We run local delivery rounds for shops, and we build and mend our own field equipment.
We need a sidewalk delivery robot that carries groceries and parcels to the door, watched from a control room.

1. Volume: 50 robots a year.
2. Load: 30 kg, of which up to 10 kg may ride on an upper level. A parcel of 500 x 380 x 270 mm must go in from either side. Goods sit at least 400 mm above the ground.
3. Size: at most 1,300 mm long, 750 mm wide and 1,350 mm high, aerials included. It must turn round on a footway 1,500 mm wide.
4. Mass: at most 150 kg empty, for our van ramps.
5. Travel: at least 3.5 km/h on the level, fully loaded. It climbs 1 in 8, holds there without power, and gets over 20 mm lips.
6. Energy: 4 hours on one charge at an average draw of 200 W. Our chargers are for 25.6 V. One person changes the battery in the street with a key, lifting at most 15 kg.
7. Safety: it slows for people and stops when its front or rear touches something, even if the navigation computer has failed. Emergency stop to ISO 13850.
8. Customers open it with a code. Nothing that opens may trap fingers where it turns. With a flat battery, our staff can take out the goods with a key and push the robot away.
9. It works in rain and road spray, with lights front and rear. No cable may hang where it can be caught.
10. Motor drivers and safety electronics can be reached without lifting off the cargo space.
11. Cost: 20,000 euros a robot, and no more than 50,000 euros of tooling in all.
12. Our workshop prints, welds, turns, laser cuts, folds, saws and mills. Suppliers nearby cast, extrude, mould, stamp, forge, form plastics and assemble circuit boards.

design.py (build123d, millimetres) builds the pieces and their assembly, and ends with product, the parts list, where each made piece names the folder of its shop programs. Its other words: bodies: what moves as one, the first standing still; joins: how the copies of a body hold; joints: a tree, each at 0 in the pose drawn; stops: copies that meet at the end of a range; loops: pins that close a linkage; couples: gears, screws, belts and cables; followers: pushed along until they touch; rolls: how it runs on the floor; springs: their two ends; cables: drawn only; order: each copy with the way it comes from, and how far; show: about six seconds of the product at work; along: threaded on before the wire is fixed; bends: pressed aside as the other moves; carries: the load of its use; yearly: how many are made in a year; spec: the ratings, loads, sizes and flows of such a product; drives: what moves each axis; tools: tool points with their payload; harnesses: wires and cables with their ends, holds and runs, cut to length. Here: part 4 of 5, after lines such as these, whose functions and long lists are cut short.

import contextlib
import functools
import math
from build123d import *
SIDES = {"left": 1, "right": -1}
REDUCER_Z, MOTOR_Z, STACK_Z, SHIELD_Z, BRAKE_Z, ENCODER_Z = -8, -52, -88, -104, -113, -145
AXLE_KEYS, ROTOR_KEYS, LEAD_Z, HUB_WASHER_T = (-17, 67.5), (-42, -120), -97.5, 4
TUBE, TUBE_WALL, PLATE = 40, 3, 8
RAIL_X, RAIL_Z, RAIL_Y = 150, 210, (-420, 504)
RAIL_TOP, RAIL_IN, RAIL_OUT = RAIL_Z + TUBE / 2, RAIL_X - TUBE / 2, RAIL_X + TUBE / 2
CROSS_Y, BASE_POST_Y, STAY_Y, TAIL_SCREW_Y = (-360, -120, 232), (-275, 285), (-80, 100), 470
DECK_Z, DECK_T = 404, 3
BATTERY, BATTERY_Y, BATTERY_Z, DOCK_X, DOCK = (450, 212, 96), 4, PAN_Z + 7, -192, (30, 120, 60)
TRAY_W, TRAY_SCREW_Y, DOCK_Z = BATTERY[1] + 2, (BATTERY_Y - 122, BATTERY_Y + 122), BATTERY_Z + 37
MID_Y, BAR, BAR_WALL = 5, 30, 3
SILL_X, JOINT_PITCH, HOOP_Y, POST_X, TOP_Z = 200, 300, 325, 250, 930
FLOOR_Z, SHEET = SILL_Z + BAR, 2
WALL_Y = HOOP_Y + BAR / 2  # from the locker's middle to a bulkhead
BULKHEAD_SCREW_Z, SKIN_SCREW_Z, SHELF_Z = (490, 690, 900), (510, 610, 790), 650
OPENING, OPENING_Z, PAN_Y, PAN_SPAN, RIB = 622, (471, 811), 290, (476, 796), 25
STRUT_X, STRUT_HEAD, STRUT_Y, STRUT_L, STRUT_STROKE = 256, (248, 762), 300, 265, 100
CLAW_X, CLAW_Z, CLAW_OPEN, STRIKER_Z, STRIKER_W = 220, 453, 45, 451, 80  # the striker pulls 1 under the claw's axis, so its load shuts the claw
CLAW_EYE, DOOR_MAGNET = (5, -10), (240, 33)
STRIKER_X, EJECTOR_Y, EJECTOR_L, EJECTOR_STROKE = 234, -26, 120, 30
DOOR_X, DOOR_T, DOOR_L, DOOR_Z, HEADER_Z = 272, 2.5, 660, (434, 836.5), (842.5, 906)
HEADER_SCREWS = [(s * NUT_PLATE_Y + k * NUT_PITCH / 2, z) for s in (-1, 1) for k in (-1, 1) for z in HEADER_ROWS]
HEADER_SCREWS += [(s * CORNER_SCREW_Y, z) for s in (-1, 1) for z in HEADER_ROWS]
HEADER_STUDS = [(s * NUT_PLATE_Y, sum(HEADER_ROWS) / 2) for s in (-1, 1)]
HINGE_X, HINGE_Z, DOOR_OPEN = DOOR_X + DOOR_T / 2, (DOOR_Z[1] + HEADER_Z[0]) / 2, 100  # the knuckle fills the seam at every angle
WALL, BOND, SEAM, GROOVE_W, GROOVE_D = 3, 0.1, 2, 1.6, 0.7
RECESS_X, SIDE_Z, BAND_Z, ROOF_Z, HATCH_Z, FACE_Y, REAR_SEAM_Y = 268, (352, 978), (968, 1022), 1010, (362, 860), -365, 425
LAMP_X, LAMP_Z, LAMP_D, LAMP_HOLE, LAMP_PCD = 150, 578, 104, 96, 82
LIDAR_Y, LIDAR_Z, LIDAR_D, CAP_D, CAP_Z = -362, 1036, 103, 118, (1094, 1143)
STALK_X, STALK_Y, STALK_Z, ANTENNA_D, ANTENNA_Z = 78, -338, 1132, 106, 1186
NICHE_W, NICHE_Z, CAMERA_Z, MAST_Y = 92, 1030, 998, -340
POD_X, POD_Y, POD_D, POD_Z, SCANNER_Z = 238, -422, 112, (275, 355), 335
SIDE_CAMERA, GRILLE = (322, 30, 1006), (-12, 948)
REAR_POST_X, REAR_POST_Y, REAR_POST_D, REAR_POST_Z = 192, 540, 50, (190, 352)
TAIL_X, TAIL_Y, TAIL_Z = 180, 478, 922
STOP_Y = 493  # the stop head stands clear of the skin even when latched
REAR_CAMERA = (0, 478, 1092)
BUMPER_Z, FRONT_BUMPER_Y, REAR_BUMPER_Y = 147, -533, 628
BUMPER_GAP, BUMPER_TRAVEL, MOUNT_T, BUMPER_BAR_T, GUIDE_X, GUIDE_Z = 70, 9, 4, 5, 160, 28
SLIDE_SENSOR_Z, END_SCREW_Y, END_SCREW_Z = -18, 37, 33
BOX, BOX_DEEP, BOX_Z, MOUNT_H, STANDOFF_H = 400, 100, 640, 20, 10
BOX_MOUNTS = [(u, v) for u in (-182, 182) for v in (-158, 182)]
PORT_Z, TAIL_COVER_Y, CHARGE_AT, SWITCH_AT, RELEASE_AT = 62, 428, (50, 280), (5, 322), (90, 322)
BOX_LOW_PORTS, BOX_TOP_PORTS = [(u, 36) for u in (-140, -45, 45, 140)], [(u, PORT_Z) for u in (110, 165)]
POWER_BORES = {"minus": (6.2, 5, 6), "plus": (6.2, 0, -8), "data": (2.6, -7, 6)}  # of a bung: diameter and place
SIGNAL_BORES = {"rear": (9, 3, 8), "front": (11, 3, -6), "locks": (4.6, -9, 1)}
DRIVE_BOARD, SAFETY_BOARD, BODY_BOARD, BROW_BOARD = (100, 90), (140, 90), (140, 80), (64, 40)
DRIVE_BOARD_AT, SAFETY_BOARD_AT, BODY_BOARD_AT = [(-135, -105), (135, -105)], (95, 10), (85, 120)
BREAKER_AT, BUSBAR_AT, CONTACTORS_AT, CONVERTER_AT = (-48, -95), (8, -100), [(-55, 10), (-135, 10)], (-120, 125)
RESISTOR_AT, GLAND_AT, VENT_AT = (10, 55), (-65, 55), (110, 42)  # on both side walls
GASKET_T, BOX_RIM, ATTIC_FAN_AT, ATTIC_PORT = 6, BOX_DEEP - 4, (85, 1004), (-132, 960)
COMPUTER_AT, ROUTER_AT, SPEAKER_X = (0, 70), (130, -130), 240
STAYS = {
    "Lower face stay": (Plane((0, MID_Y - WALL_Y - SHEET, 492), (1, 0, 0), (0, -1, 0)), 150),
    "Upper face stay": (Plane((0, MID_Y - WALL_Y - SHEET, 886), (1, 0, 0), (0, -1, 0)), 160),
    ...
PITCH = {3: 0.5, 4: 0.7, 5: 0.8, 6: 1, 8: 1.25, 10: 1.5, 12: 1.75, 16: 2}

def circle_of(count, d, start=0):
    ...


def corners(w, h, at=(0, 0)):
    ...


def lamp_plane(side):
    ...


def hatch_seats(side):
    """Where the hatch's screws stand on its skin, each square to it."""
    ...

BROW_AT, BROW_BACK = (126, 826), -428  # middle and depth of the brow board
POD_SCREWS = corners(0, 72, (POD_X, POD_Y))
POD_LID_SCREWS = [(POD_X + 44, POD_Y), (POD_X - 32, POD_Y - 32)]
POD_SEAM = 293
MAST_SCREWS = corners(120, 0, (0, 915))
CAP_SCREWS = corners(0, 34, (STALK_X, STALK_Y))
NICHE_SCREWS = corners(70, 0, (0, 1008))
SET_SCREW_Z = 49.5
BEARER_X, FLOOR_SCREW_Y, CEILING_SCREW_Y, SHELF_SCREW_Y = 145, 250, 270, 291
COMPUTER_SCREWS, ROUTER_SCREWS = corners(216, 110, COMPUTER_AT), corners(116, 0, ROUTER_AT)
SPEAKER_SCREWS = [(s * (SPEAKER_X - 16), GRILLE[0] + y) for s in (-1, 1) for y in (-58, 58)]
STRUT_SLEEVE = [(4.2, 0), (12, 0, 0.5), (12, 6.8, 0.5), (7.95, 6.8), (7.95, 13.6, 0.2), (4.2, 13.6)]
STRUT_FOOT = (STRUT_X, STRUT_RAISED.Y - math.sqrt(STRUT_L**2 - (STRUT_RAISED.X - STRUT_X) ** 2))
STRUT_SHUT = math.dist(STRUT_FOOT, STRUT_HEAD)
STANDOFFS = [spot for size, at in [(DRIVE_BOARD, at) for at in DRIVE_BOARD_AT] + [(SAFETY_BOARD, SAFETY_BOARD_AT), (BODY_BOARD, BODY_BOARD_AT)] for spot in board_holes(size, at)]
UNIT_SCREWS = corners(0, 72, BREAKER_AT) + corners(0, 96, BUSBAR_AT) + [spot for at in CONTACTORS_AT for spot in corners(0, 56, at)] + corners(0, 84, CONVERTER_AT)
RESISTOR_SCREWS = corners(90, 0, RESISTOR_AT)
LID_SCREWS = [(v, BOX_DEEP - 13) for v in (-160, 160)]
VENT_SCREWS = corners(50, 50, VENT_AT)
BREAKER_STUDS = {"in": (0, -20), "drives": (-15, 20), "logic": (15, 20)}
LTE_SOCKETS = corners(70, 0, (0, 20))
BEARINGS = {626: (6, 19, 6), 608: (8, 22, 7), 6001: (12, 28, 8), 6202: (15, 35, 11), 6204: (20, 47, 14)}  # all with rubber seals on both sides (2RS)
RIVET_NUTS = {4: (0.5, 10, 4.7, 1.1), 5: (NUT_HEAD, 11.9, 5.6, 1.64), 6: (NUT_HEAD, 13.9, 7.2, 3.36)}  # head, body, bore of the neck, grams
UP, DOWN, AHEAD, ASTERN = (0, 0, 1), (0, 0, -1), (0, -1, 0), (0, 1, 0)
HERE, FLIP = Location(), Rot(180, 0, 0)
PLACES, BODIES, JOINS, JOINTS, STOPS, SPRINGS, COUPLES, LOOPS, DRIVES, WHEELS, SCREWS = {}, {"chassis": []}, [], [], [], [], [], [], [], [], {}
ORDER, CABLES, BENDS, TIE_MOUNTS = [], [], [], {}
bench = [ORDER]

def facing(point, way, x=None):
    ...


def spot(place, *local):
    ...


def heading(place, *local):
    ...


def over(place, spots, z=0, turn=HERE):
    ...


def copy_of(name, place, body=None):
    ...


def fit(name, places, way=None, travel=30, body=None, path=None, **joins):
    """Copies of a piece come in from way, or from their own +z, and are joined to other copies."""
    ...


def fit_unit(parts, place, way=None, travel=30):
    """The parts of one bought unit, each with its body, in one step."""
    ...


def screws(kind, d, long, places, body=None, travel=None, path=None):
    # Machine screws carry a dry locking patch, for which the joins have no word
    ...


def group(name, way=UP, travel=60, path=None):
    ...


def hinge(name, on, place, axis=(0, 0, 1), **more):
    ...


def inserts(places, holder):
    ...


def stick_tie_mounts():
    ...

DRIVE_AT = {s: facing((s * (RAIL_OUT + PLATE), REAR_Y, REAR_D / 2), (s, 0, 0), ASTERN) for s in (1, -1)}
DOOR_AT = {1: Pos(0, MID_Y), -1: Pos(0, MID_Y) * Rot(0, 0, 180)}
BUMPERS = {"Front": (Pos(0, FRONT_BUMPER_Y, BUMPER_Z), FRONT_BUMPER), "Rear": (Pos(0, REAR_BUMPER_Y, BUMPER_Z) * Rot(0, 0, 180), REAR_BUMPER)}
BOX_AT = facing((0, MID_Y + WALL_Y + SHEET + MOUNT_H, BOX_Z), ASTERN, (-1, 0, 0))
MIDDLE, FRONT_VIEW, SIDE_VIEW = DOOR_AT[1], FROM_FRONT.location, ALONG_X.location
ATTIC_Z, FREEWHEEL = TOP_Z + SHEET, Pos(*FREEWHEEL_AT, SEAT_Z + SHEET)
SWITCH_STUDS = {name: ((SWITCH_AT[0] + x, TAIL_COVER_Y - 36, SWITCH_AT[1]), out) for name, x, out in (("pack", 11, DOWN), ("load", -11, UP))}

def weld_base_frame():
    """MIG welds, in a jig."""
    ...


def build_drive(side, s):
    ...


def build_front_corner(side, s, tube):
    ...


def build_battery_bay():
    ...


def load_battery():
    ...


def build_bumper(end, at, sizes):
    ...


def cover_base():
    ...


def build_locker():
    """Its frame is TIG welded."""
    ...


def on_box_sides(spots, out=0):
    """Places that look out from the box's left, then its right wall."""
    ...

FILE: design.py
def fit_electronics():
    at, wall = BOX_AT, BOX / 2
    with group("electronics", ASTERN):
        box = fit("Electronics box", at)
        fit("Standoff M3", over(at, STANDOFFS), AHEAD, press=box)
        fit("Clinch nut M4", over(at, UNIT_SCREWS, 0, FLIP) + [place * FLIP for place in on_box_sides(LID_SCREWS + RESISTOR_SCREWS, -SHEET)], press=box)
        beads = fit("Corner bead", [at * Rot(0, 0, 90 * k) for k in range(4)], glue=box)
        bench[-1][-1] = {"put": beads, "in_place": "poured"}
        grommets = fit("Grommet 40", [at * facing((u, s * (wall + SHEET), w), (0, s, 0)) for s, ports in ((-1, BOX_LOW_PORTS), (1, BOX_TOP_PORTS)) for u, w in ports], snap=box)
        fit("Fan", at * facing((wall, *VENT_AT), (-1, 0, 0), (0, 1, 0)))  # it blows in, so air only leaves by the seals
        fit("Air filter", on_box_sides([VENT_AT]))
        screws("TAPPING", 4.2, 13, on_box_sides(VENT_SCREWS, 2))
        fit("Brake resistor", on_box_sides([RESISTOR_AT]))
        screws("ISO4762", 4, 10, on_box_sides(RESISTOR_SCREWS, 4))
        fit("Cable gland", on_box_sides([GLAND_AT]))
        fit("Gland nut", [place * FLIP for place in on_box_sides([GLAND_AT], -SHEET)])
        for name, spots in (("Breaker", [BREAKER_AT]), ("Busbar", [BUSBAR_AT]), ("Contactor", CONTACTORS_AT), ("Converter", [CONVERTER_AT])):
            fit(name, over(at, spots, SHEET), travel=100)
        screws("ISO4762", 4, 10, over(at, UNIT_SCREWS, SHEET + 4))
        for name, spots in (("Drive board", DRIVE_BOARD_AT), ("Safety board", [SAFETY_BOARD_AT]), ("Body board", [BODY_BOARD_AT])):
            fit(name, over(at, spots, STANDOFF_H), travel=100)
        screws("ISO7380", 3, 6, over(at, STANDOFFS, STANDOFF_H + 1.6))
    screws("ISO7380", 6, 8, over(at, BOX_MOUNTS, SHEET))
    fit("Computer", Pos(*COMPUTER_AT, ATTIC_Z))
    fit("Router", Pos(*ROUTER_AT, ATTIC_Z))
    fit("LTE aerial", [facing((ROUTER_AT[0] + x, ROUTER_AT[1] + 42, ATTIC_Z + z), ASTERN, UP) for x, z in LTE_SOCKETS], travel=10)
    fit("Microphone", Pos(SPEAKER_X, GRILLE[0], ATTIC_Z))
    fit("Speaker", Pos(-SPEAKER_X, GRILLE[0], ATTIC_Z) * Rot(0, 0, 180))
    screws("ISO4762", 4, 10, over(HERE, COMPUTER_SCREWS + ROUTER_SCREWS + SPEAKER_SCREWS, ATTIC_Z + 4))
    with group("tail signals", ASTERN):
        bracket = fit("Tail bracket", HERE)
        seats = [facing((x, y, TAIL_Z), ASTERN, UP) for x, y in ((0, STOP_Y), (TAIL_X, TAIL_Y), (-TAIL_X, TAIL_Y))]
        for seat in seats[1:]:
            fit("Lamp collar", seat, travel=80, glue=fit("Tail lamp", seat))
        fit("Stop collar", seats[0], glue=bracket)
        fit_unit({"Stop button": None, "Stop head": None}, seats[0])
        fit("Panel nut", [seat * Pos(0, 0, -1) for seat in seats], AHEAD)
        fit("Stop contacts", seats[0], AHEAD)
    screws("ISO7380", 5, 20, [facing((x, MID_Y + WALL_Y + SHEET + 3, z), ASTERN) for x, z in MAST_SCREWS])
    stick_tie_mounts()
    with group("mast", AHEAD):
        fit("Lidar bracket", HERE)
        seat = fit("Lidar seat", HERE)
        screws("ISO7380", 4, 8, over(Pos(0, LIDAR_Y), corners(120, 0), LIDAR_Z - 8, FLIP))
        fit("Pin 4x10", over(Pos(0, LIDAR_Y), corners(89, 0), LIDAR_Z - 5), press=seat)
        fit_unit({"Lidar": None, "Lidar window": None}, Pos(0, LIDAR_Y, LIDAR_Z))
        screws("ISO7380", 6, 12, Pos(0, LIDAR_Y, LIDAR_Z - 5) * FLIP)
        fit("Inertial unit", Pos(0, MAST_Y, 950) * FRONT_VIEW)
        screws("ISO7380", 3, 6, over(Pos(0, MAST_Y, 950) * FRONT_VIEW, corners(44, 0), 3))
    screws("ISO7380", 5, 20, over(FRONT_VIEW, MAST_SCREWS, -MAST_Y))
    for name, (u, w), grommet in zip(("Wide bung", "Narrow bung"), BOX_TOP_PORTS, grommets[-2:]):
        fit(name, at * facing((u, wall + SHEET + 2.2, w), (0, 1, 0)), travel=12, press=[grommet])
    for name, (u, w), grommet in zip(("Drive bung", "Power bung", "Signal bung", "Drive bung"), BOX_LOW_PORTS, grommets):
        fit(name, at * facing((u, -wall - SHEET - 2.2, w), (0, -1, 0), (1, 0, 0)), travel=12, press=[grommet])
    fit("Stud boot", [facing(point, AHEAD, out) for point, out in SWITCH_STUDS.values()], travel=15, press=["Main switch-1"])
    fit("Socket boot", PLACES["Charge socket"][0], AHEAD, 12, press=["Charge socket-1"])


def fit_stays(panel):
    """The stays of one panel, screwed on from inside the cargo bay."""
    stays = []
    for name in [name for name in STAYS if panel in name]:
        plane, half = STAYS[name]
        with group(f"{name.lower()} set", tuple(plane.z_dir)):
            stays += fit(name, HERE)
            inserts(over(plane.location, corners(2 * half, 0), 0, FLIP), stays[-1:])
            if panel == "hatch":
                inserts([seat.offset(-WALL - 0.3).location for seat in hatch_seats(name.split()[0])], stays[-1:])
        screws("ISO7380", 5, 10, over(plane.location, corners(2 * half, 0), -SHEET, FLIP), path=[heading(plane.location, 0, 0, -80), [600, 0, 0]])
    return stays


def fit_surround(side, s):
    Side, at, out, inward = side.title(), DOOR_AT[s], (s, 0, 0), (-s, 0, 0)
    with group(f"{side} side set", out, 70):
        surround = fit(f"{Side} surround", HERE)
        for name in ("band", "tail seal", "grille membrane"):
            fit(f"{Side} {name}", HERE, inward, glue=surround)
        fit("Nut plate", over(at * SIDE_VIEW, HEADER_STUDS, RECESS_X - WALL), inward, glue=surround)
        for name in ("Door seal", "Header packer", "Hinge packer"):
            fit(name, at * Pos(RECESS_X, 0), out, glue=surround)
    screws("ISO7380", 4, 10, over(at * SIDE_VIEW, [(k * HOOP_Y, z) for k in (-1, 1) for z in SKIN_SCREW_Z], RECESS_X))


def cover_locker():
    with group("box lid set", ASTERN, 30):
        fit("Lid gasket", BOX_AT, AHEAD, glue=fit("Box lid", BOX_AT))
    screws("ISO7380", 4, 8, on_box_sides(LID_SCREWS, SHEET))
    stays = {panel: fit_stays(panel) for panel in ("face", "roof", "tail", "hatch")}
    with group("face set", (0, -0.6, 0.8), 200):
        face = fit("Face panel", HERE, glue=stays["face"])
        for side, s in SIDES.items():
            at, brow = lamp_plane(s).location, Pos(s * BROW_AT[0], BROW_BACK + 1.6, BROW_AT[1]) * FRONT_VIEW
            fit(f"{side.title()} face seal", HERE, ASTERN, 130, glue=face)
            fit(f"{side.title()} lamp seat", HERE, ASTERN, 130, glue=face)
            fit("Lamp bezel", at)
            fit("Headlamp", at, heading(at, 0, 0, -1))
            screws("ISO4762", 4, 12, over(at, circle_of(3, LAMP_PCD), -26, FLIP))
            fit(f"{side.title()} brow light", HERE, ASTERN, 130, glue=face)
            fit("Brow board", brow, ASTERN)
            screws("TAPPING", 2.9, 9.5, over(brow, corners(BROW_BOARD[0] - 8, 0), 0, FLIP))
    with group("front camera set", path=[[0, 0, 3.2], [0, -120, 0]]):
        fit("Niche seal", HERE, AHEAD, glue=fit("Camera niche", HERE))
        fit("Front camera", Pos(0, -397, CAMERA_Z) * FRONT_VIEW, travel=50)
        screws("ISO7380", 3, 8, over(Pos(0, -394, CAMERA_Z) * FRONT_VIEW, corners(38, 0), 0, FLIP))
    screws("TAPPING", 3.5, 13, over(FRONT_VIEW, NICHE_SCREWS, -MAST_Y - 3, FLIP))
    for side, s in SIDES.items():
        fit_surround(side, s)
    with group("tail shell set", ASTERN, 220):
        shell = fit("Tail shell", HERE, glue=stays["tail"])
        for name in ("Rear band", "Hatch seal"):
            fit(name, HERE, AHEAD, 100, glue=shell)
    with group("roof set", UP, 190):
        roof = fit("Roof", HERE, glue=stays["roof"])
        fit("Lidar seal", HERE, glue=roof)
        fit("Leg seal", HERE, glue=roof)
        cameras = {"Rear camera hood": (facing((0, REAR_CAMERA[1] - 10, REAR_CAMERA[2]), ASTERN, (1, 0, 0)), UP, [[0, -16, 0], [0, 0, -70]])}
        for side, s in SIDES.items():
            cameras[f"{side.title()} camera housing"] = (facing((s * (SIDE_CAMERA[0] - 10), *SIDE_CAMERA[1:]), (s, 0, 0), ASTERN), (s, 0, 0), [[-90 * s, 0, 0]])
        for name, (place, way, path) in cameras.items():
            with group(f"{name.lower()} set", way):
                fit(name, HERE, glue=roof)
                fit("Camera", place, path=path)
                screws("TAPPING", 2.9, 9.5, over(place, corners(34, 0), -3.5, FLIP))
    fit("Insert M16", Pos(STALK_X, STALK_Y, STALK_Z), press=fit("Lidar cap", HERE, travel=80))
    screws("ISO4762", 4, 50, over(HERE, CAP_SCREWS, LIDAR_Z + 45))
    fit("Antenna stalk", Pos(STALK_X, STALK_Y, STALK_Z))
    fit("Antenna", Pos(STALK_X, STALK_Y, ANTENNA_Z))
    fit("Set screw M4x6", facing((STALK_X, STALK_Y + 12, STALK_Z + SET_SCREW_Z), ASTERN))
    with group("service hatch set", ASTERN, 220):
        hatch = fit("Service hatch", HERE)
        for side in SIDES:
            fit(f"{side.title()} post cap", HERE, ASTERN, 100, glue=hatch)
    seats = hatch_seats("Left") + hatch_seats("Right")
    fit("Sealing washer", [seat.location for seat in seats])
    screws("ISO7380", 5, 12, [seat.offset(1.3).location for seat in seats])


def fit_pod(side, s):
    mirrored = lambda spots: [(s * x, y) for x, y in spots]
    fit(f"{side.title()} pod", HERE, AHEAD, 160)
    screws("TAPPING", 3.5, 13, over(HERE, mirrored(POD_SCREWS), SCANNER_Z, FLIP), travel=90)
    fit(f"{side.title()} pod lid", HERE, path=[[0, 0, -1], [0, -160, 0]])
    screws("TAPPING", 3.5, 13, over(HERE, mirrored(POD_LID_SCREWS), POD_SEAM - 3, FLIP), travel=30)


def build_door(side, s):
    at, door, tube, rod, out, inward = DOOR_AT[s], f"{side} door", f"{side} strut", f"{side} strut rod", (s, 0, 0), (-s, 0, 0)
    wall, jamb, sleeve = at * SIDE_VIEW, HOOP_Y - BAR / 2, STRUT_SLEEVE[-1][1]
    pin = lambda xz, y, k: at * facing((xz[0], y, xz[1]), (0, k, 0))
    strut = at * facing((STRUT_FOOT[0], STRUT_Y, STRUT_FOOT[1]), (STRUT_HEAD[0] - STRUT_FOOT[0], 0, STRUT_HEAD[1] - STRUT_FOOT[1]), ASTERN) * Rot(0, 0, 90)
    with group(f"{side} door leaf", path=[[0, 0, 12.3], [60 * s, 0, 0]]):
        leaf = fit("Door skin", at * Pos(DOOR_X, 0), body=door)
        with group(f"{side} door pan set", inward):
            pan = fit("Door pan", at, body=door, glue=leaf)
            fit("Clinch nut M4", pin(STRUT_HEAD, PAN_Y - SHEET, -1), body=door, press=pan)
            fit("Door magnet", at * Pos(*DOOR_MAGNET, STRIKER_Z - 1), DOWN, body=door, glue=pan)
        fit("Door rib", at * Pos(DOOR_X - SHEET - RIB / 2, 0, PAN_SPAN[0] + RIB / 2), inward, body=door, glue=pan)
        JOINS.append([fit_unit({"Hinge leaf": None, "Hinge flap": door}, at * Pos(HINGE_X, 0, HINGE_Z), inward)[1], leaf[0], "glue"])
        if s > 0:
            fit("Door pull", wall * Pos(0, 600, DOOR_X + DOOR_T), body=door, glue=leaf)
        fit("Strut sleeve", pin(STRUT_HEAD, PAN_Y, 1), body=door)
        stay_parts = fit_unit({"Strut tube": tube, "Strut rod": rod}, strut, heading(at, 0, 1, 0))
        fit("Washer M4", pin(STRUT_HEAD, PAN_Y + sleeve, 1), body=door)
        screws("ISO7380", 4, 20, pin(STRUT_HEAD, PAN_Y + sleeve + 1, 1), door)
        fit("Strut sleeve", pin(STRUT_FOOT, jamb, -1), heading(at, 0, 1, 0))
    bench[-1][-1]["turn"] = {"at": [s * DOOR_X, 0, STRIKER_Z], "axis": [0, s, 0], "angle": 2}  # hooked over the claw and swung upright
    with group(f"{side} header set", out):
        strip = fit("Keypad header" if s > 0 else "Plain header", at * Pos(DOOR_X, 0))
        fit("Weld stud", over(wall, HEADER_STUDS, DOOR_X, FLIP), weld=strip)
    screws("ISO7380", 4, 16, over(wall, HEADER_SCREWS, DOOR_X + DOOR_T))
    if s > 0:
        fit("Keypad", wall * Pos(0, sum(HEADER_Z) / 2, DOOR_X + DOOR_T), glue=strip)
    fit("Door edging", at * Pos(DOOR_X, 0), out, body=door, glue=leaf)
    across = [heading(at, 0, -100, 0), [-600 * s, 0, 0]]
    fit("Washer M4", pin(STRUT_FOOT, jamb - sleeve, -1), path=across)
    screws("ISO7380", 4, 20, pin(STRUT_FOOT, jamb - sleeve - 1, -1), path=across)
    below = [[-40 * s, 0, 0], [0, 0, -120], [-600 * s, 0, 0]]
    fit("Washer M5", over(wall, HEADER_STUDS, RECESS_X - WALL - 3, FLIP), path=below)
    fit("Lock nut M5", over(wall, HEADER_STUDS, RECESS_X - WALL - 4, FLIP), path=below)
    for step in bench[-1][-4:] * (s < 0):
        step["aside"] = {copy: [200, 0, 300] for copy in BODIES["left door"]}
    hinge(door, "chassis", at * Pos(HINGE_X, 0, HINGE_Z), (0, -1, 0), range=[0, DOOR_OPEN], after={f"{side} claw": CLAW_OPEN}, holds_by=stay_parts)  # a hand lifts it; the strut takes over at 22 degrees
    STOPS.append({"joint": door, "at": DOOR_OPEN, "between": stay_parts})
    hinge(rod, "chassis", pin(STRUT_FOOT, STRUT_Y, 1))
    left_over = math.ceil(10 * (STRUT_L - STRUT_SHUT)) / 10
    JOINTS.append({"name": tube, "type": "slide", "on": rod, "moves": tube, "at": spot(strut, 0, 0, 100), "axis": heading(strut, 0, 0, 1), "range": [left_over - STRUT_STROKE, left_over]})
    LOOPS.append({"between": [tube, door], "at": spot(strut, 0, 0, STRUT_SHUT), "axis": list(ASTERN)})


def furnish_locker():
    fit("Cargo liner", MIDDLE * Pos(0, 0, FLOOR_Z + 3.1), path=[[0, 0, 20], [520, 0, 0]], rests=["Cargo floor-1"])  # the formed floor is 0.1 thicker than drawn
    screws("ISO4762", 5, 8, over(MIDDLE, corners(300, 2 * SHELF_SCREW_Y), SHELF_Z))
    fit("Shelf", MIDDLE * Pos(0, 0, SHELF_Z), path=[[0, 0, 30], [490, 0, 0]], rests=["Shelf rail-1", "Shelf rail-2"])


def assemble():
    tubes = weld_base_frame()
    for side, s in SIDES.items():
        build_drive(side, s)
        build_front_corner(side, s, tubes[s])
    build_battery_bay()
    for end, (at, sizes) in BUMPERS.items():
        build_bumper(end, at, sizes)
    cover_base()
    build_locker()
    fit_electronics()
    cover_locker()
    furnish_locker()
    for side, s in SIDES.items():
        build_door(side, s)
        fit_pod(side, s)
    load_battery()


# ---------------------------------------------------------------- wiring
# Pack rail, 25.6 V, 8 A on the level, 27 A at the drives' rating: battery (40 A fuse), dock, main switch, then the breaker's two circuits. Returns meet on the busbar.
# "Battery" also brings 8 A from the socket to the pack's charge input, which has its own diode and 10 A fuse; the charger's plug grounds INHIBIT, and the pack reports on CAN.
# Drive rail, 25 A circuit, 10 A a side, 20 A peak: contactors 1 and 2 in series to each drive board, by AWG12 silicone wire (38 A) and XT60 plugs (30 A).
# Resistor branch, 7 A fuse on each drive board: above 30 V its chopper sends 6.4 A through a 10 A plug and a 13 A cable to a resistor outside the box.
# If a chopper sticks, its board sees the drain stay low and has the contactors dropped; failing that, the resistor's own cut-out opens.
# Logic rail, 15 A circuit, 7 A: safety board and converter, which stay on when the drive circuit trips.
# Stop rail, 25.6 V, 3 A fuse: through the two contacts of the stop button ("Tail") to both contactor coils ("Contactors") and both brakes.
# Scanner rail, 25.6 V, 2 A fuse: "Base sensors" feeds the scanners and slide sensors, selects the travel or the creep field, and brings back outputs, scans and contact strips.
# Body rail, 12 V, 10 A: converter to the body board by the robot's only XT30 plug (15 A), fused there for computer, router, lidar, lamps, keypad, speaker, fans ("Upper", "Tail", "Fan") and "Locks".
# USB, 5 V: computer to four cameras, microphone and inertial unit. Ethernet joins lidar and router, RS-485 the scanners; CAN joins computer, pack and all boards.
# The looms of the base are laid and tied while it is open from above; their ends go into the box once it is on.

ACROSS, LEFT, RIGHT = (1, 0, 0), (1, 0, 0), (-1, 0, 0)
SAFETY, BODY = "Safety board-1", "Body board-1"
COLOURS = ("red", "black", "white", "green", "yellow", "blue", "grey", "brown")
STUD_Z = {"Breaker": 32, "Busbar": 22, "Contactor": 52}
SOCKET_Z, OPEN_BASE, HARNESSES = ATTIC_Z + 24, "@tail cover set", []


def boxed(u, v, w):
    return spot(BOX_AT, u, v, w)


def tie(holder, point, normal, along, d):
    place = facing(point, normal, along)
    mount = copy_of("Tie mount", place)
    JOINS.append([mount, holder, "glue"])
    TIE_MOUNTS.setdefault(holder, []).append({"put": [mount], "from": normal, "travel": 8})
    return {"tie": mount, "at": spot(place, 0, 0, 6 + d / 2), "along": along}


def box_tie(u, v, along, d):
    return tie("Electronics box-1", boxed(u, v, SHEET), ASTERN, along, d)


def attic_tie(x, y, along, d):
    return tie("Ceiling-1", (x, y, ATTIC_Z), UP, along, d)


def fork(point, along=UP):
    return {"at": point, "along": along}


def bung(copy, port):
    u, w = BOX_TOP_PORTS[port]
    return {"by": copy, "at": boxed(u, BOX / 2 + 3, w), "along": UP, "after": copy}


def low_bung(copy, port, bore=(0, 0, 0)):
    u, w = BOX_LOW_PORTS[port]
    return {"by": copy, "at": boxed(u + bore[1], -BOX / 2 - 1, w + bore[2]), "along": UP, "after": copy}


def plug(pcb, ref, **more):
    return {"board": pcb, "ref": ref, "keyed": f"sleeve marked {ref}, as is its socket", **more}


def lead(on, at, out, by="lead", **more):
    return {"on": on, "by": by, "at": at, "out": out, **more}


def ring(on, middle, stud, out, stacked=0):
    at = boxed(middle[0] + stud[0], middle[1] + stud[1], STUD_Z[on[:-2]] + 1.2 * stacked)
    return lead(on, at, heading(BOX_AT, *out, 0), "ring M5", row=ASTERN)


def wires(a, b, nets, size, amps, colours=COLOURS):
    return [[net, f"{a}.{k}", f"{b}.{k}", f"{size} {colour}", amps] for k, (net, colour) in enumerate(zip(nets.split(), colours), 1)]


def cable(kind, d, a, b, nets, amps):
    return {"kind": kind, "d": d, "from": a, "to": b, "cores": [[net, str(k), str(k), colour, amps] for k, (net, colour) in enumerate(zip(nets.split(), COLOURS), 1)]}


def covered(cover, *via):
    return {"via": via, "cover": cover}


def harness(name, ends, runs, holds=None, after="@mast", **conductors):
    if after != "@mast":
        for item in [*ends.values(), *holds.values()]:
            if "board" in item or item.get("on") == "Busbar-1" or item.get("tie") == "Electronics box-1":
                item["after"] = "@mast"
    HARNESSES.append({"name": name, "after": after, "ends": ends, "holds": holds or {}, "runs": runs, **conductors})


def wire_power():
    first, second = CONTACTORS_AT
    stud = lambda name: lead("Main switch-1", *SWITCH_STUDS[name], "ring M5", row=AHEAD)
    dock = lambda y, pitch: lead("Battery dock-1", (DOCK_X - DOCK[0] / 2, BATTERY_Y + y, DOCK_Z + DOCK[2] / 2), UP, row=ASTERN, pitch=pitch)
    harness("Battery", {"pack": dock(26, 9), "charge": dock(4, 4), "gauge": dock(-12, 3), "plus": stud("pack"), "minus": ring("Busbar-1", BUSBAR_AT, (0, -30), (-0.6, -0.8)), "j16": plug(SAFETY, "J16"),
                        "socket": lead("Charge socket-1", (CHARGE_AT[0], TAIL_COVER_Y - 15, CHARGE_AT[1]), AHEAD, "solder", row=ACROSS, pitch=4)},
            [["pack", 117, "rail"], ["charge", 122, "rail"], covered("twisted", "gauge", 127, "rail"), covered("braid", "rail", 300, (-50, 75, 246), "cross", 99, "tail"), ["tail", 100, (16, 388.5, 288), "plus"], ["tail", 75, "boot", 30, "socket"],
             ["tail", 175, (56, 385, 325), "cover"], ["cover", 58, "minus port", 82, "minus"], covered("twisted", "cover", 60, "data port", 270, boxed(-12, -140, 66), boxed(30, -50, 70), "j16")],
            {"rail": tie("Rail-2", (-RAIL_X, BATTERY_Y + 26, RAIL_TOP), UP, ACROSS, 12.4), "cross": tie("Cross tube-3", (16, CROSS_Y[2], RAIL_TOP), UP, ASTERN, 12.4),
             "tail": fork((24, 325, 258), (0, 0.95, 0.3)), "cover": tie("Tail cover-1", (CHARGE_AT[0], TAIL_COVER_Y - 1, 385), AHEAD, UP, 8.4),
             "boot": {"by": "Socket boot-1", "at": (CHARGE_AT[0], TAIL_COVER_Y - 45, CHARGE_AT[1]), "along": ASTERN, "after": "Socket boot-1"},
             **{f"{name} port": low_bung("Power bung-1", 1, POWER_BORES[name]) for name in ("minus", "data")}},
            OPEN_BASE, wires=[["PACK", "pack.1", "plus.1", "10 mm2 silicone red", 27], ["GND", "pack.2", "minus.1", "10 mm2 silicone black", 27], ["INHIBIT", "socket.3", "j16.3", "AWG24 yellow", 0.01]]
            + wires("socket", "charge", "CHARGE GND", "AWG16", 8) + wires("gauge", "j16", "CANH CANL", "AWG24", 0.05, COLOURS[2:]))
    breaker = lambda name, out: ring("Breaker-1", BREAKER_AT, BREAKER_STUDS[name], out)
    harness("Switch link", {"a": stud("load"), "b": breaker("in", (0, -1))}, [["a", 130, (-6, 388.5, 356), "port", 78, "b"]], {"port": low_bung("Power bung-1", 1, POWER_BORES["plus"])},
            wires=wires("a", "b", "SWITCHED", "10 mm2 silicone", 27))
    for name, net, a, b, run in (("Breaker link", "+24V", breaker("drives", (0, 1)), ring("Contactor-1", first, (11, 0), (0, -1)), ["a", 73, "b"]),
                                 ("Contactor link", "LINK", ring("Contactor-1", first, (-11, 0), (-0.8, 0.6)), ring("Contactor-2", second, (11, 0), (0.8, 0.6)), ["a", 45, "b"])):
        harness(name, {"a": a, "b": b}, [run], wires=wires("a", "b", net, "AWG10 silicone", 20))

    def feed(name, pcb, net, plus, minus, runs, holds=None):
        harness(name, {"board": plug(pcb, "J1"), "plus": plus, "minus": minus}, runs, holds,
                wires=[[net, "plus.1", "board.2", "AWG12 silicone red", 10], ["GND", "minus.1", "board.1", "AWG12 silicone black", 10]])

    feed("Left drive feed", "Drive board-1", "DRIVES>+24V", ring("Contactor-2", second, (-11, 0), (-0.28, -0.96)), ring("Busbar-1", BUSBAR_AT, (0, 30), (-0.6, 0.8)),
         [["plus", 95, boxed(-146, -45, 66), "board"], ["minus", 85, "floor", 125, boxed(-122, -46, 45), boxed(-131, -58, 62), "board"]], {"floor": box_tie(-70, -40, ACROSS, 4.6)})
    feed("Right drive feed", "Drive board-2", "DRIVES>+24V", ring("Contactor-2", second, (-11, 0), (0.7, -0.7), 1), ring("Busbar-1", BUSBAR_AT, (0, -10), (1, 0)),
         [["plus", 235, boxed(-55, -36, 72), "floor", 135, boxed(112, -50, 50), boxed(130, -60, 64), "board"], ["minus", 160, boxed(70, -108, 30), boxed(122, -88, 58), "board"]], {"floor": box_tie(58, -50, ACROSS, 4.6)})
    feed("Safety feed", SAFETY, "+24V", breaker("logic", (0.5, 0.87)), ring("Busbar-1", BUSBAR_AT, (0, 10), (0.7, 0.7)),
         [["plus", 135, boxed(8, 0, 66), "board"], ["minus", 145, boxed(26, -50, 58), boxed(28, -10, 72), "board"]])
    u, v = CONVERTER_AT
    harness("Converter input", {"board": plug(SAFETY, "J2"), "unit": lead("Converter-1", boxed(u + 37, v - 20, 15), RIGHT, row=UP)}, [["board", 170, boxed(10, 60, 55), "unit"]],
            wires=wires("board", "unit", "CONVERTER GND", "AWG16", 5))
    harness("Converter output", {"board": plug(BODY, "J1"), "unit": lead("Converter-1", boxed(u + 37, v + 15, 15), RIGHT, row=UP)}, [["board", 135, boxed(0, 132, 52), "unit"]],
            wires=wires("board", "unit", "GND +12V", "AWG16", 8, ("black", "red")))


def wire_box():
    harness("Contactors", {f"coil{k}": lead(f"Contactor-{k}", boxed(u, v + 21, 25), UP, row=ACROSS) for k, (u, v) in enumerate(CONTACTORS_AT, 1)} | {f"j{k}": plug(SAFETY, f"J{4 + k}") for k in (1, 2)},
            [["coil1", 65, "floor"], ["coil2", 145, "floor"], ["floor", 100, boxed(38, 60, 42), "j1"], ["floor", 120, boxed(55, 64, 46), "j2"]], {"floor": box_tie(-15, 68, ACROSS, 5)},
            wires=[wire for k in (1, 2) for wire in wires(f"j{k}", f"coil{k}", f"STOP_{k} COIL_{k} MIRROR_{k} GND", "AWG24", 0.15)])
    for name, a, b, nets, run in (("Left drive link", plug(SAFETY, "J13"), plug("Drive board-1", "J5"), "ENABLE GND CANH CANL", ("a", 190, boxed(10, -22, 44), boxed(-45, -58, 58), boxed(-90, -66, 46), "b")),
                                  ("Right drive link", plug(SAFETY, "J14"), plug("Drive board-2", "J5"), "ENABLE GND CANH CANL", ("a", 100, boxed(166, -37, 52), "b")),
                                  ("Body link", plug(SAFETY, "J15"), plug(BODY, "J16"), "GND CANH CANL", ("a", 75, boxed(105, 68, 46), "b"))):
        harness(name, {"a": a, "b": b}, [covered("twisted", *run)], wires=wires("a", "b", nets, "AWG24", 0.05, COLOURS[4 - len(nets.split()):]))
    for k, ((side, s), long) in enumerate(zip(SIDES.items(), (125, 160)), 1):
        resistor, gland = (on_box_sides([at])[k - 1] for at in (RESISTOR_AT, GLAND_AT))
        harness(f"{side.title()} resistor", {"board": plug(f"Drive board-{k}", "J6", fitted_in_place=True), "unit": lead(f"Brake resistor-{k}", spot(resistor, -25, 0, 20), (s, 0, 0), "mould")},
                [["board", long, "gland", 94, "unit"]], {"gland": {"by": f"Cable gland-{k}", "at": spot(gland, 0, 0, 6.5), "along": ACROSS}},
                cables=[cable("2x1 silicone cable", 6.1, "board", "unit", "DUMP DUMP_FEED", 2)])
    harness("Fan", {"board": plug(BODY, "J5"), "fan": lead("Fan-1", boxed(192, VENT_AT[0] - 30, VENT_AT[1]), DOWN, row=ASTERN)}, [covered("twisted", "board", 85, boxed(172, 66, 46), "fan")],
            wires=wires("board", "fan", "LAMPS FAN", "AWG24", 0.12))


def wire_drive(side, s, k):
    pcb, u, at = f"Drive board-{k}", -135 * s, DRIVE_AT[s]
    bush = lambda z: spot(at, 50, s * z, LEAD_Z - 1)
    to_brake = [310, boxed(-95, -135, 72), boxed(0, -55, 88)] if s > 0 else [220, boxed(152, -120, 66), boxed(152, -55, 74)]
    harness(f"{side.title()} drive",
            {"motor": lead(f"Stator-{k}", bush(-4.5), ASTERN, row=UP, pitch=3.8), "hall": lead(f"Stator-{k}", bush(7), ASTERN, "mould"),
             "brake": lead(f"Brake-{k}", spot(at, 0, 38 * s, BRAKE_Z - 22), UP, "mould"), "encoder": lead(f"Encoder-{k}", spot(at, 0, 21 * s, ENCODER_Z - 6), UP, "mould"),
             "j2": plug(pcb, "J2", out=DOWN), "j3": plug(pcb, "J3"), "j4": plug(pcb, "J4"), "safety": plug(SAFETY, f"J{2 + k}")},
            [covered("sleeve", "motor", 120, "rail"), ["hall", 110, "rail"], covered("braid", "rail", 78, "low"), ["brake", 185, "low"], ["encoder", 220, (32 * s, 320, 215), "low"],
             covered("braid", "low", 90, "cover", 73, "high"), ["high", 51, "j2"], ["high", 195, boxed(u - 24, -105, 82), "j3"], ["high", 180, boxed(u - 36, -118, 78), "j4"], ["high", *to_brake, "safety"]],
            {"rail": tie(f"Rail-{k}", (s * RAIL_IN, 408, RAIL_Z), (-s, 0, 0), UP, 10), "low": fork((124 * s, 408, 285)),
             "cover": tie("Tail cover-1", (140 * s, TAIL_COVER_Y - 1, 370), AHEAD, UP, 13), "high": low_bung(f"Drive bung-{k}", 0 if s > 0 else 3)},
            OPEN_BASE, wires=wires("j2", "motor", "PHASE_U PHASE_V PHASE_W", "AWG14 silicone", 10, ("yellow", "green", "blue")),
            cables=[cable("5x0.14 screened cable", 4.4, "j3", "hall", "+5V GND HALL_A HALL_B HALL_C", 0.03), cable("4x0.14 screened cable", 4.2, "j4", "encoder", "+5V GND ENC_A ENC_B", 0.03),
                    cable("2x0.34 cable", 4.4, "safety", "brake", f"STOP_{k} BRAKE_{k}", 0.5)])


def wire_base():
    flat, post_y = lambda y: tie("Top flat-2", (-RAIL_X, y, DECK_Z - PLATE), DOWN, ASTERN, 11.5), BASE_POST_Y[0]
    ends = {f"scanner{k}": lead(f"Scanner-{k}", (s * (POD_X - 10), POD_Y + 25, SCANNER_Z - 8), ASTERN, "mould") for k, s in ((2, 1), (3, -1))}
    scanner_cable = lambda k, a, b: cable("8x0.14 screened cable", 5.4, a, b, f"SCANNERS GND OSSD_{k}A OSSD_{k}B FIELD_A FIELD_B SCAN_{k}P SCAN_{k}N", 0.2)
    edge_cable = lambda k, a, b: cable("2x0.14 cable", 3.8, a, b, f"EDGE_{k} GND", 0.01)
    cover = lambda x, z, d: tie("Tail cover-1", (x, TAIL_COVER_Y - 1, z), AHEAD, UP, d)
    cross = lambda x, d: tie("Cross tube-1", (x, CROSS_Y[0] + TUBE / 2, RAIL_Z), ASTERN, UP, d)
    strip = lambda end: lead(f"{end} contact strip-1", spot(BUMPERS[end][0], 0, 8, 8), heading(BUMPERS[end][0], 0, 1, 0), "mould")
    # These leads are moulded on. Each is threaded through its bush, and ends in an M8 plug where a hand reaches it.
    for name, end, unit, by, way, hold, wire in (
            ("Front edge", "edge1", strip("Front"), "M8 3", [240, (0, -497, 155), (14, -460, 160), (0, -422, 155), (0, -365, 158)], cross(0, 3.8), edge_cable(1, "unit", "plug")),
            ("Rear edge", "edge2", strip("Rear"), "M8 3", [290, (0, 580, 155), (14, 545, 160), (0, 506, 155), (-20, 450, 165)], cover(-36, 250, 3.8), edge_cable(2, "unit", "plug")),
            ("Rear scanner", "scanner1", lead("Scanner-1", (0, REAR_POST_Y - 25, BUMPER_Z + 58), AHEAD, "mould"), "M8 8", [150, (-18, 455, 200)], cover(-57, 250, 5.4), scanner_cable(1, "unit", "plug"))):
        mouth = spot(Pos(*hold["at"]), 0, 0, 60)
        ends[end] = {"by": by, "at": mouth, "out": UP, "mates": f"{name}.plug"}
        harness(name, {"unit": unit, "plug": {"by": by, "at": mouth, "out": DOWN, "mates": f"Base sensors.{end}"}}, [["unit", *way, "tie", 30, "plug"]], {"tie": hold}, OPEN_BASE, cables=[wire])
    for k, (at, sizes) in enumerate(BUMPERS.values(), 1):
        ends[f"slide{k}"] = lead(f"Slide sensor-{k}", spot(at, 0, sizes[5] + BUMPER_GAP + 14, SLIDE_SENSOR_Z), heading(at, 0, 1, 0), "mould")
    harness("Base sensors", ends | {f"j{k}": plug(SAFETY, f"J{k}") for k in (8, 9, 10, 11, 12, 18, 19)},
            [["fan", 110, boxed(55, -50, 68), "j10"], ["fan", 110, boxed(74, -50, 68), "j11"], ["fan", 120, boxed(90, -50, 70), "j12"], ["fan", 110, boxed(102, -48, 58), "j8"], ["fan", 130, boxed(111, -48, 66), "j18"],
             ["fan", 150, boxed(118, -46, 76), "j9"], ["fan", 170, boxed(126, -44, 84), "j19"],
             covered("braid", "fan", 120, "rear port", 56, "cover"),
             ["cover", 45, "scanner1"], ["cover", 53, "edge2"], ["cover", 145, "tail", 210, (-55, 415, 165), (-8, 450, 140), "slide2"],
             covered("braid", "fan", 120, "front port", 190, (-56, 392, 392), "rear post", 105, "flat1", 135, "flat2", 115, "flat3", 115, "flat4", 145, "post"),
             ["post", 190, (-150, -335, 326), (-205, -355, 327), "scanner3"], ["post", 175, (-95, -322, 355), "front", 180, "left post", 140, (208, -345, 327), "scanner2"],
             ["post", 170, (-70, -325, 340), "edge1"], ["post", 185, (-85, -325, 290), "cross", 150, (-25, -345, 145), "slide1"]],
            {"fan": fork(boxed(66, -92, 52), heading(BOX_AT, 0.2, 0.85, 0.5)), "cover": cover(-57, 385, 9.5), "tail": cover(-78, 250, 3.5),
             **{f"{name} port": low_bung("Signal bung-1", 2, SIGNAL_BORES[name]) for name in ("rear", "front")},
             "rear post": tie("Base post-4", (-RAIL_IN, BASE_POST_Y[1], 370), LEFT, ASTERN, 11.5), "flat1": flat(195), "flat2": flat(65), "flat3": flat(-45), "flat4": flat(-155),
             "post": tie("Base post-3", (-RAIL_IN, post_y, 335), LEFT, ASTERN, 11.5), "left post": tie("Base post-1", (RAIL_X, post_y - TUBE / 2, 322), AHEAD, ACROSS, 5.4),
             "front": tie("Deck-1", (0, -315, DECK_Z), DOWN, ACROSS, 5.4) | {"after": "@locker frame"}, "cross": cross(-40, 3.5)},
            OPEN_BASE, cables=[scanner_cable(k, f"j{9 + k}", f"scanner{k}") for k in (1, 2, 3)] + [edge_cable(k, f"j{7 + k}", f"edge{k}") for k in (1, 2)]
            + [cable("3x0.14 cable", 3.5, f"j{17 + k}", f"slide{k}", f"SCANNERS GND SLIDE_{k}", 0.02) for k in (1, 2)])
    deck = lambda x, y, d, along=ASTERN: tie("Deck-1", (x, y, DECK_Z + DECK_T), UP, along, d)
    ends = {f"servo{k}": lead(f"Lock servo-{k}", spot(DOOR_AT[s], CLAW_X - 35, 49, CLAW_Z - 2), (-s, 0, 0), row=ASTERN) for k, s in ((1, 1), (2, -1))}
    harness("Locks", ends | {f"j{k}": plug(BODY, f"J{11 + k}") for k in (1, 2)},
            [covered("sleeve", "servo1", 125, (170, 72, 436), "left", 140, "left turn", 115, "rear"), covered("sleeve", "servo2", 105, (-170, -26, 436), "right1", 145, "right2", 125, "right turn", 115, "rear"),
             covered("sleeve", "rear", 124, (0, 346, 416), "port", 280, boxed(30, -110, 62), boxed(8, -45, 72), "floor"), ["floor", 115, boxed(8, 100, 46), "j1"], ["floor", 95, boxed(12, 84, 40), "j2"]],
            {"left": deck(168, 160, 4), "right1": deck(-168, 40, 4), "right2": deck(-168, 180, 4), "left turn": deck(85, 250, 4, ACROSS), "right turn": deck(-85, 250, 4, ACROSS),
             "rear": deck(0, 300, 5), "port": low_bung("Signal bung-1", 2, SIGNAL_BORES["locks"]), "floor": box_tie(0, 35, UP, 5)},
            "@right lock", wires=[wire for k in (1, 2) for wire in wires(f"j{k}", f"servo{k}", f"LOCKS GND SERVO_{k}", "AWG22", 0.5)])

def wire_locker():
    back, wall = COMPUTER_AT[1] + 75, lambda x, z, d, along=UP: tie("Front bulkhead-1", (x, MID_Y - WALL_Y - SHEET, z), AHEAD, along, d)
    ends = {"computer": lead("Computer-1", (-80, back, SOCKET_Z), ASTERN, "pluggable 3.81 2", row=ACROSS), "can": lead("Computer-1", (-55, back, SOCKET_Z), ASTERN, "pluggable 3.81 3", row=ACROSS),
            "scans": lead("Computer-1", (-28, back, SOCKET_Z), ASTERN, "pluggable 3.81 6", row=ACROSS), "safety": plug(SAFETY, "J17"),
            "router": lead("Router-1", (ROUTER_AT[0] - 30, ROUTER_AT[1] - 40, SOCKET_Z - 4), AHEAD, "Micro-Fit 2x2", row=ACROSS), "lidar": lead("Lidar-1", (-8, LIDAR_Y + 51, LIDAR_Z + 9), ASTERN, row=UP),
            "speaker": lead("Speaker-1", (9 - SPEAKER_X, GRILLE[0], SOCKET_Z), LEFT, row=ASTERN), "keypad": lead("Keypad-1", (DOOR_X + DOOR_T - 10, MID_Y, sum(HEADER_Z) / 2), RIGHT, "JST PH 4", row=ASTERN)}
    for k, s in ((1, 1), (2, -1)):
        at = lamp_plane(s).location
        ends |= {f"lamp{k}": lead(f"Headlamp-{k}", spot(at, 0, 0, -48), heading(at, 0, 0, -1), "JST XH 2", row=UP), f"brow{k}": plug(f"Brow board-{k}", "J1")}
    harness("Upper", ends | {f"j{k}": plug(BODY, f"J{k}") for k in (2, 3, 4, 6, 7, 8, 9, 14, 15, 17)},
            [["near", 80, "j7"], ["near", 75, "j8"], ["near", 75, "j9"], ["near", 75, "j15"], ["near", 80, "j17"], ["near", 46, "far"], ["far", 75, "j2"], ["far", 65, "j3"], ["far", 55, "j4"], ["far", 47, "j6"], ["far", 60, "j14"],
             ["near", 245, boxed(130, 110, 84), boxed(152, 45, 76), "safety"], ["a1", 185, "scans"],
             covered("braid", "near", 240, (-115, 424, 920), (ATTIC_PORT[0], MID_Y + WALL_Y, ATTIC_PORT[1]), "a1", 124, "a2", 124, "a3", 124, "a4", 124, "a5", 124, "a6", 155, (-105, -358, 915), "b1", 145, "b2", 125, "b3"),
             covered("twisted", "a1", 155, "computer"), covered("twisted", "a1", 170, "can"), covered("sleeve", "a1", 135, "k1", 140, "k2", 150, "k3", 245, (188, 22, 955), (190, MID_Y, 931), (205, MID_Y, 880), "keypad"),
             covered("twisted", "a3", 135, "speaker"), covered("twisted", "a5", 170, "r1", 120, "router"), covered("twisted", "a5", 230, (-40, -255, 1025), "lidar"),
             covered("twisted", "b1", 160, "b4", 175, (118, -365, 775), "brow1"), covered("twisted", "b1", 180, (-120, -372, 760), "brow2"),
             covered("twisted", "b3", 210, (75, -355, 545), "lamp1"), covered("twisted", "b3", 210, (-75, -355, 545), "lamp2")],
            {"near": bung("Wide bung-1", 0), "far": fork(boxed(88, 168, 60), heading(BOX_AT, 0.95, 0.3, 0)),
             **{f"a{k}": attic_tie(ATTIC_PORT[0], 409 - 119 * k, ASTERN, d) for k, d in enumerate((11.5, 8, 8, 7, 7, 6), 1)},
             "k1": attic_tie(-25, 245, ACROSS, 4), "k2": attic_tie(105, 225, (0.8, -0.6, 0), 4), "k3": attic_tie(180, 110, ASTERN, 4), "r1": attic_tie(10, -228, ACROSS, 3),
             "b1": wall(-100, 840, 6), "b2": wall(-30, 725, 4), "b3": wall(0, 610, 4), "b4": wall(30, 790, 3, ACROSS)},
            cables=[cable("6x0.14 screened cable", 5, "safety", "scans", " ".join(f"SCAN_{k}{pole}" for k in (1, 2, 3) for pole in "PN"), 0.03)],
            wires=wires("j2", "computer", "COMPUTER GND", "AWG18", 4) + wires("j17", "can", "GND CANH CANL", "AWG24", 0.05, COLOURS[1:]) + wires("j14", "keypad", "LOCKS GND KEY_TX KEY_RX", "AWG24", 0.1)
            + [wire for a, b, nets in (("j3", "router", "SENSING GND"), ("j4", "lidar", "SENSING GND"), ("j15", "speaker", "SPEAKER GND"), ("j6", "lamp1", "LAMPS EYES"), ("j7", "lamp2", "LAMPS EYES"),
                                       ("j8", "brow1", "LAMPS BROW_1>BROW"), ("j9", "brow2", "LAMPS BROW_2>BROW")) for wire in wires(a, b, nets, "AWG22", 0.7)])
    ends = {f"lamp{k}": lead(f"Tail lamp-{k}", (s * TAIL_X, TAIL_Y - 16, TAIL_Z), AHEAD, row=ACROSS) for k, s in ((1, 1), (2, -1))}
    ends |= {"fan": lead("Attic fan-1", (ATTIC_FAN_AT[0] - 60, 365, ATTIC_FAN_AT[1] - 45), RIGHT, row=ASTERN), "j18": plug(BODY, "J18")}
    harness("Tail", ends | {"stop": lead("Stop contacts-1", (0, STOP_Y - 47, TAIL_Z), AHEAD, "ferrule", row=ACROSS, pitch=8), "j7": plug(SAFETY, "J7"), "j1": plug(BODY, "J10"), "j2": plug(BODY, "J11")},
            [["in", 65, "j1"], ["in", 80, "j2"], ["in", 170, boxed(160, 75, 66), "j7"], ["in", 105, boxed(166, 130, 62), "j18"], covered("braid", "in", 26, "port", 23, "out", 135, "bracket"), covered("twisted", "out", 80, "lamp2"),
             ["bracket", 110, "stop"], covered("twisted", "bracket", 110, "fan"), covered("twisted", "bracket", 130, "beyond", 170, "lamp1")],
            {"in": fork(boxed(165, 178, PORT_Z)), "port": bung("Narrow bung-1", 1), "out": fork(boxed(165, 225, PORT_Z)), "bracket": tie("Tail bracket-1", (-62, 372, TAIL_Z - 26), UP, ACROSS, 5),
             "beyond": tie("Tail bracket-1", (62, 372, TAIL_Z - 26), UP, ACROSS, 3)},
            wires=wires("j7", "stop", "STOP_FEED STOP_1 STOP_FEED STOP_2", "AWG22", 0.7, ("red", "white", "red", "yellow")) + wires("j1", "lamp1", "LAMPS TAIL", "AWG22", 0.1) + wires("j2", "lamp2", "LAMPS TAIL", "AWG22", 0.1)
            + wires("j18", "fan", "LAMPS FAN", "AWG24", 0.2))


def wire_data():
    def patch(name, kind, d, a, b, run, cover=None, **holds):
        harness(name, {"a": a, "b": b}, [covered(cover, "a", *run, "b") if cover else ["a", *run, "b"]], holds, cables=[{"kind": kind, "d": d, "from": "a", "to": "b", "amps": 0.3 * ("USB" in kind)}])

    port = lambda x, y, out, by="USB-A": lead("Computer-1", (x, COMPUTER_AT[1] + y, SOCKET_Z), out, by, row=(out[1], out[0], 0))
    for k, (side, s) in enumerate(SIDES.items(), 2):  # the roof's cameras have their own leads, long enough to plug in while it is held up
        patch(f"{side.title()} camera", "USB cable", 3.5, port(100 * s, -28, (s, 0, 0)), lead(f"Camera-{k}", (s * (SIDE_CAMERA[0] - 26), SIDE_CAMERA[1], SIDE_CAMERA[2] + 7), (-0.8 * s, 0, 0.6), "mould"),
              [80, "tie", 300, (232 * s, 135, 975), (195 * s, 110, 1025), (215 * s, 42, 1035), (266 * s, SIDE_CAMERA[1], 1030)], tie=attic_tie(188 * s, 72, (0.8 * s, 0.6, 0), 3.5))
    patch("Rear camera", "USB cable", 3.5, port(0, 75, ASTERN), lead("Camera-1", (0, REAR_CAMERA[1] - 26, REAR_CAMERA[2]), AHEAD, "mould"),
          [125, (0, 230, 960), "tie", 330, (0, 330, 975), (0, 275, 1045), (0, MID_Y + WALL_Y, 1080)], "spiral", tie=attic_tie(0, 285, ASTERN, 5))  # wrapped, as it passes the bulkhead's notch unheld
    patch("Front camera", "USB cable", 3.5, port(-35, -75, AHEAD), lead("Front camera-1", (0, -397, CAMERA_Z), ASTERN, "USB-C", row=ACROSS),
          [145, "tie", 265, (30, -260, 985), (0, MAST_Y, CAMERA_Z)], tie=attic_tie(-35, -165, ASTERN, 3.5))
    patch("Inertial unit", "USB cable", 3.5, port(-85, -75, AHEAD), lead("Inertial unit-1", (-17, MAST_Y - 9, 950), RIGHT, "mould"), [120, "tie", 300, (-95, -350, 955)], tie=attic_tie(-85, -140, ASTERN, 3.5))
    patch("Microphone", "USB cable", 3.5, port(80, -75, AHEAD), lead("Microphone-1", (SPEAKER_X - 9, -45, ATTIC_Z + 16), RIGHT, "mould"), [175, (125, -62, 952)])
    patch("Lidar data", "Cat6 cable", 5, port(-60, -75, AHEAD, "RJ45"), lead("Lidar-1", (8, LIDAR_Y + 51, LIDAR_Z + 9), ASTERN, "mould"), [100, "tie", 245], tie=attic_tie(-60, -120, ASTERN, 5))
    patch("Router data", "Cat6 cable", 5, port(-8, -75, AHEAD, "RJ45"), lead("Router-1", (ROUTER_AT[0] - 50, ROUTER_AT[1], SOCKET_Z - 2), RIGHT, "RJ45", row=ASTERN), [140])
    patch("Aerial", "coax", 1.8, lead("Router-1", (ROUTER_AT[0], ROUTER_AT[1] - 40, SOCKET_Z - 4), AHEAD, "SMA"), lead("Antenna-1", (STALK_X, STALK_Y, ANTENNA_Z - 10), DOWN, "SMA"),
          [85, "tie", 325, (135, -320, 1000), (STALK_X + 18, STALK_Y, LIDAR_Z + 12), (STALK_X, STALK_Y, LIDAR_Z + 40), (STALK_X, STALK_Y, STALK_Z)], tie=attic_tie(125, -262, ASTERN, 1.8))


wire_power()
wire_box()
wire_drive("left", 1, 1)
wire_drive("right", -1, 2)
wire_base()
wire_locker()
wire_data()
assemble()


# ---------------------------------------------------------------- pieces

RED, BLACK, BLACK_PLASTIC, RUBBER = "#b8202c paint", "black paint", "black plastic", "black rubber"
STEEL, ALLOY, SHEET_ALLOY = "mild steel S235", "aluminium 6061-T6", "aluminium 5052-H32"
handed = lambda *names: [f"{side} {name}" for name in names for side in ("Left", "Right")]
MADE = [
    ("ASA", RED, ["Roof", "Tail shell", "Service hatch", "Nose cover", "Front bumper", "Rear bumper", *handed("surround", "skirt")]),
    ("PC", "#0c0d12 plastic", ["Face panel", "Rear band", *handed("band")]),
    ("ABS", "grey plastic", ["Cargo liner"]),
    ("ASA", BLACK_PLASTIC, ["Header packer", "Hinge packer", "Battery mat"]),
    ("PA12", RED, ["Lidar cap", "Door pull", "Camera niche", "Rear camera hood", *handed("pod", "pod lid", "camera housing", "arch trim", "post cap")]),
    ("PA12", "#26282c plastic", ["Wheel cover", "Hub cap", "Skirt stay", "Skirt cleat", "Arch stay", "Nose stay", "Front packer", "Rear packer", *STAYS, *handed("lamp seat")]),
    ("PA12", "white plastic", handed("brow light")),
    (STEEL, BLACK, ["Rail", "Cross tube", "Base post", "Top flat", "Drive plate", "Hanger", "Pivot tube", "Bumper mount", "Bumper stop", "Spring seat", "Spring lug"]),
    ("structural steel S355", BLACK, handed("scanner bracket")),
    (STEEL, RED, ["Tail plate", "Rear post"]),
    (STEEL, "zinc steel", ["Loop clamp"]),
    ("structural steel S355", "zinc steel", ["Hub washer", "Cradle"]),
    ("structural steel S355", "dark grey paint", ["Front arm", "Pivot shaft", "Stub axle"]),
    ("steel C45", "zinc steel", ["Axle", "Wheel hub", "End shield"]),
    ("steel C45", "blackened steel", ["Rotor shaft"]),
    ("stainless steel 304", "stainless steel", ["Bumper guide", "Claw", "Nut plate", "Strut sleeve", "Stop sleeve"]),
    ("stainless spring steel 301", "stainless steel", ["Spring loop"]),
    (ALLOY, "aluminium", ["Sill", "Hoop bar", "Strut post", "Plain post", "Cant rail", "Floor bearer", "Door rib", "Magnet holder", "Loop spacer", "Large core", "Small core", "Large spacer", "Small spacer", "Axle spacer", "Lamp bezel", "Lidar seat", "Front bumper bar", "Rear bumper bar"]),
    (ALLOY, "black anodised", ["Axle housing", "Motor housing", "Rim", "Omni hub", "Antenna stalk"]),
    (SHEET_ALLOY, "aluminium", ["Deck", "Cargo floor", "Front bulkhead", "Rear bulkhead", "Ceiling", "Shelf", "Shelf rail", "Tail bracket", "Lidar bracket", "Door pan", "Electronics box", "Box lid"]),
    (SHEET_ALLOY, BLACK, ["Belly pan", "Battery tray", "Battery strap"]),
    (SHEET_ALLOY, RED, ["Door skin", "Plain header", "Keypad header", "Tail cover", "Battery lid"]),
    ("rubber NR", RUBBER, ["Tyre", "Large tread", "Small tread"]),
    ("foam", RUBBER, ["Door seal", "Lid pad", "Lid gasket"]),
    ("spring steel", BLACK, ["Arm spring"]),
    ("FR4", "green", ["Drive board", "Safety board", "Body board", "Brow board"]),
]


def tapped(d, start, end, spots=((0, 0),), male=False, pitch=None):
    return [{"male": male, "d": d, "pitch": pitch or PITCH[d], "from": [*s, start], "to": [*s, end]} for s in spots]


def bought(name, material, finish, grams, threads=None, **more):
    return {"bought": name, "material": material, "finish": finish, "grams": grams, **({"threads": threads} if threads else {}), **more}


MOTOR = "frameless brushless motor 70 x 18, bore 40, 24 V 250 W, 1 N m at 2400 rpm, Hall sensors"
REDUCER = "two-stage planetary reducer 94 mm, 30:1, 30 N m rated, 60 N m peak"
BRAKE = "enclosed spring-applied brake 2 N m, 24 V 12 W, bore 10, with a cable release whose switch opens the coil"
LIDAR = "16-beam lidar 103 x 72, 12 V 8 W"
LOCK = "serial servo 12 V 1.5 N m with position feedback and Hall door sensor"
STRUT = "gas spring with eyes 6/15, stroke 100, length 265, 100 N, damped at its end"
EJECTOR = f"long-stroke spring plunger M16 x {EJECTOR_L}, stroke {EJECTOR_STROKE}, 15 to 30 N, flat plastic pin"
HINGE = "continuous hinge 32 x 1, 660 long, stainless, drilled and painted to order"
LID_LOCK = "keyed quarter-turn fastener with cross pin, M22 housing with two flats"
CONTROL = "key-locked pull control for two Bowden cables, stroke 8, twist to hold, M22 stem with two flats"
SEAM_STRIP = "self-adhesive EPDM T-section sealing strip 18 x 5"
M22_STEM = tapped(22, -16, -0.5, male=True, pitch=1.5)
ISOLATOR = "battery isolator key switch 100 A 48 V DC, M22 stem with two flats, M5 studs"
STOP = "emergency stop button 22 mm, 40 mm head, twist release, 2 NC"
PIECES = {name: {"folder": name.lower().replace(" ", "_"), "material": material, "finish": finish} for material, finish, names in MADE for name in names}
PIECES["Spring loop"]["flexible"] = True
PIECES["Antenna stalk"]["threads"] = tapped(16, -24, -3.5, male=True) + [{"male": False, "d": 4, "pitch": PITCH[4], "from": [0, 11, SET_SCREW_Z], "to": [0, 6, SET_SCREW_Z]}]
PIECES |= {name: {"bought": standard, "finish": "stainless steel"} for name, standard in SCREWS.items()}
PIECES |= {f"Bearing {number} {ring} ring": {"bought": f"BEARING {number}"} for number in BEARINGS for ring in ("inner", "outer")}
PIECES |= {name: {"bought": standard} for name, standard in {
    "Washer M5": "ISO7089 M5", "Washer M6": "ISO7089 M6", "Lock nut M5": "ISO7040 M5", "Lock nut M12": "ISO7040 M12", "Thin nut M16": "ISO4035 M16",
    "Insert M16": "INSERT M16x20", "Insert M5": "INSERT M5x9", "Set screw M4x6": "ISO4026 M4x6", "Clinch nut M4": "CLINCH M4", "Clinch nut M5": "CLINCH M5",
    "Standoff M3": "STANDOFF M3x10", "Pin 6x60": "ISO2338 6x60", "Pin 8x40": "ISO2338 8x40", "Pin 4x10": "ISO2338 4x10", "Door magnet": "MAGNET 6x3", "E clip": "DIN6799 8"}.items()}
PIECES |= {f"Rivet nut M{d}": bought(f"blind rivet nut M{d}, reduced head, sheet 0.5-3, steel", "zinc steel", "zinc steel", grams, tapped(d, d + 0.5 - long, -long)) for d, (_, long, _, grams) in RIVET_NUTS.items()}
PIECES |= {
    "Stator": bought(MOTOR, "laminated silicon steel", "copper", 275),
    "Rotor": bought(MOTOR, "steel ring with neodymium magnets", "nickel", 112),
    "Reducer case": bought(REDUCER, "steel", "blackened steel", 1150),
    "Reducer carrier": bought(REDUCER, "steel", "steel", 420),
    "Reducer sun": bought(REDUCER, "steel", "steel", 35),
    "Brake": bought(BRAKE, STEEL, "zinc steel", 620, tapped(3, ENCODER_Z, ENCODER_Z + 7, corners(0, 32))),
    "Brake disc": bought(BRAKE, "steel", "blackened steel", 53),
    "Release lever": bought(BRAKE, "steel", "red plastic", 9),
    "Encoder": bought("sealed on-axis magnetic encoder 42 mm, 5 V, 4096 steps", "zinc", BLACK_PLASTIC, 45),
    "Encoder magnet": bought("diametrically magnetised neodymium disc magnet 6 x 3, N35SH", "neodymium magnet", "nickel", 0.64),
    "Shaft seal": bought("rotary shaft seal 30 x 47 x 7, type AS, nbr", "rubber", RUBBER, 15.8),
    "Key 6x6": bought("parallel key DIN6885 A 6 x 6 x 20, steel C45", "steel C45", "bright steel", 5.3),
    "Key 3x3": bought("parallel key DIN6885 A 3 x 3 x 10, steel C45", "steel C45", "bright steel", 0.66),
    "Circlip 20": bought("shaft circlip DIN 471 20 x 1.2, groove 19 x 1.3", "spring steel", "blackened steel", 1.3),
    "Circlip 15": bought("shaft circlip DIN 471 15 x 1, groove 14.3 x 1.1", "spring steel", "blackened steel", 0.7),
    "Pivot bush": bought("flanged plain bush 20 x 23 x 16.5, flange 30, plastic", "filled pa6 with solid lubricant", "dark grey plastic", 3.1),
    "Hinge leaf": bought(HINGE, "stainless steel 304", RED, 125),
    "Hinge flap": bought(HINGE, "stainless steel 304", RED, 100),
    "Bump stop": bought("progressive rubber bump stop 40 x 63, M6 stud, 1.8 kN at 15 mm", "rubber NR", RUBBER, 95, tapped(6, 0.5, 12, male=True)),
    "Grommet 40": bought("rubber grommet for a 40 mm hole, 40 x 32, 2 mm panel", "rubber", RUBBER, 6.9, flexible=True),
    "Grommet 25": bought("rubber grommet for a 25 mm hole, 25 x 19, 2 mm panel", "rubber", RUBBER, 3, flexible=True),
    "Cable bush": bought("flanged plain bush 16 x 18 x 12, flange 24, plastic", "filled pa6 with solid lubricant", "dark grey plastic", 1.2),
    "Lidar seal": bought("self-adhesive EPDM sealing strip 6 x 3, 330 long", "rubber EPDM", RUBBER, 6),
    "Leg seal": bought("self-adhesive EPDM sealing strip 6 x 2.3, 135 long", "rubber EPDM", RUBBER, 2),
    **{name: bought(f"{SEAM_STRIP}, 920 long", "rubber EPDM", RUBBER, 90) for name in handed("face seal")},
    **{name: bought(f"{SEAM_STRIP}, 690 long", "rubber EPDM", RUBBER, 42) for name in handed("tail seal")},
    "Hatch seal": bought(f"{SEAM_STRIP}, 660 long", "rubber EPDM", RUBBER, 34),
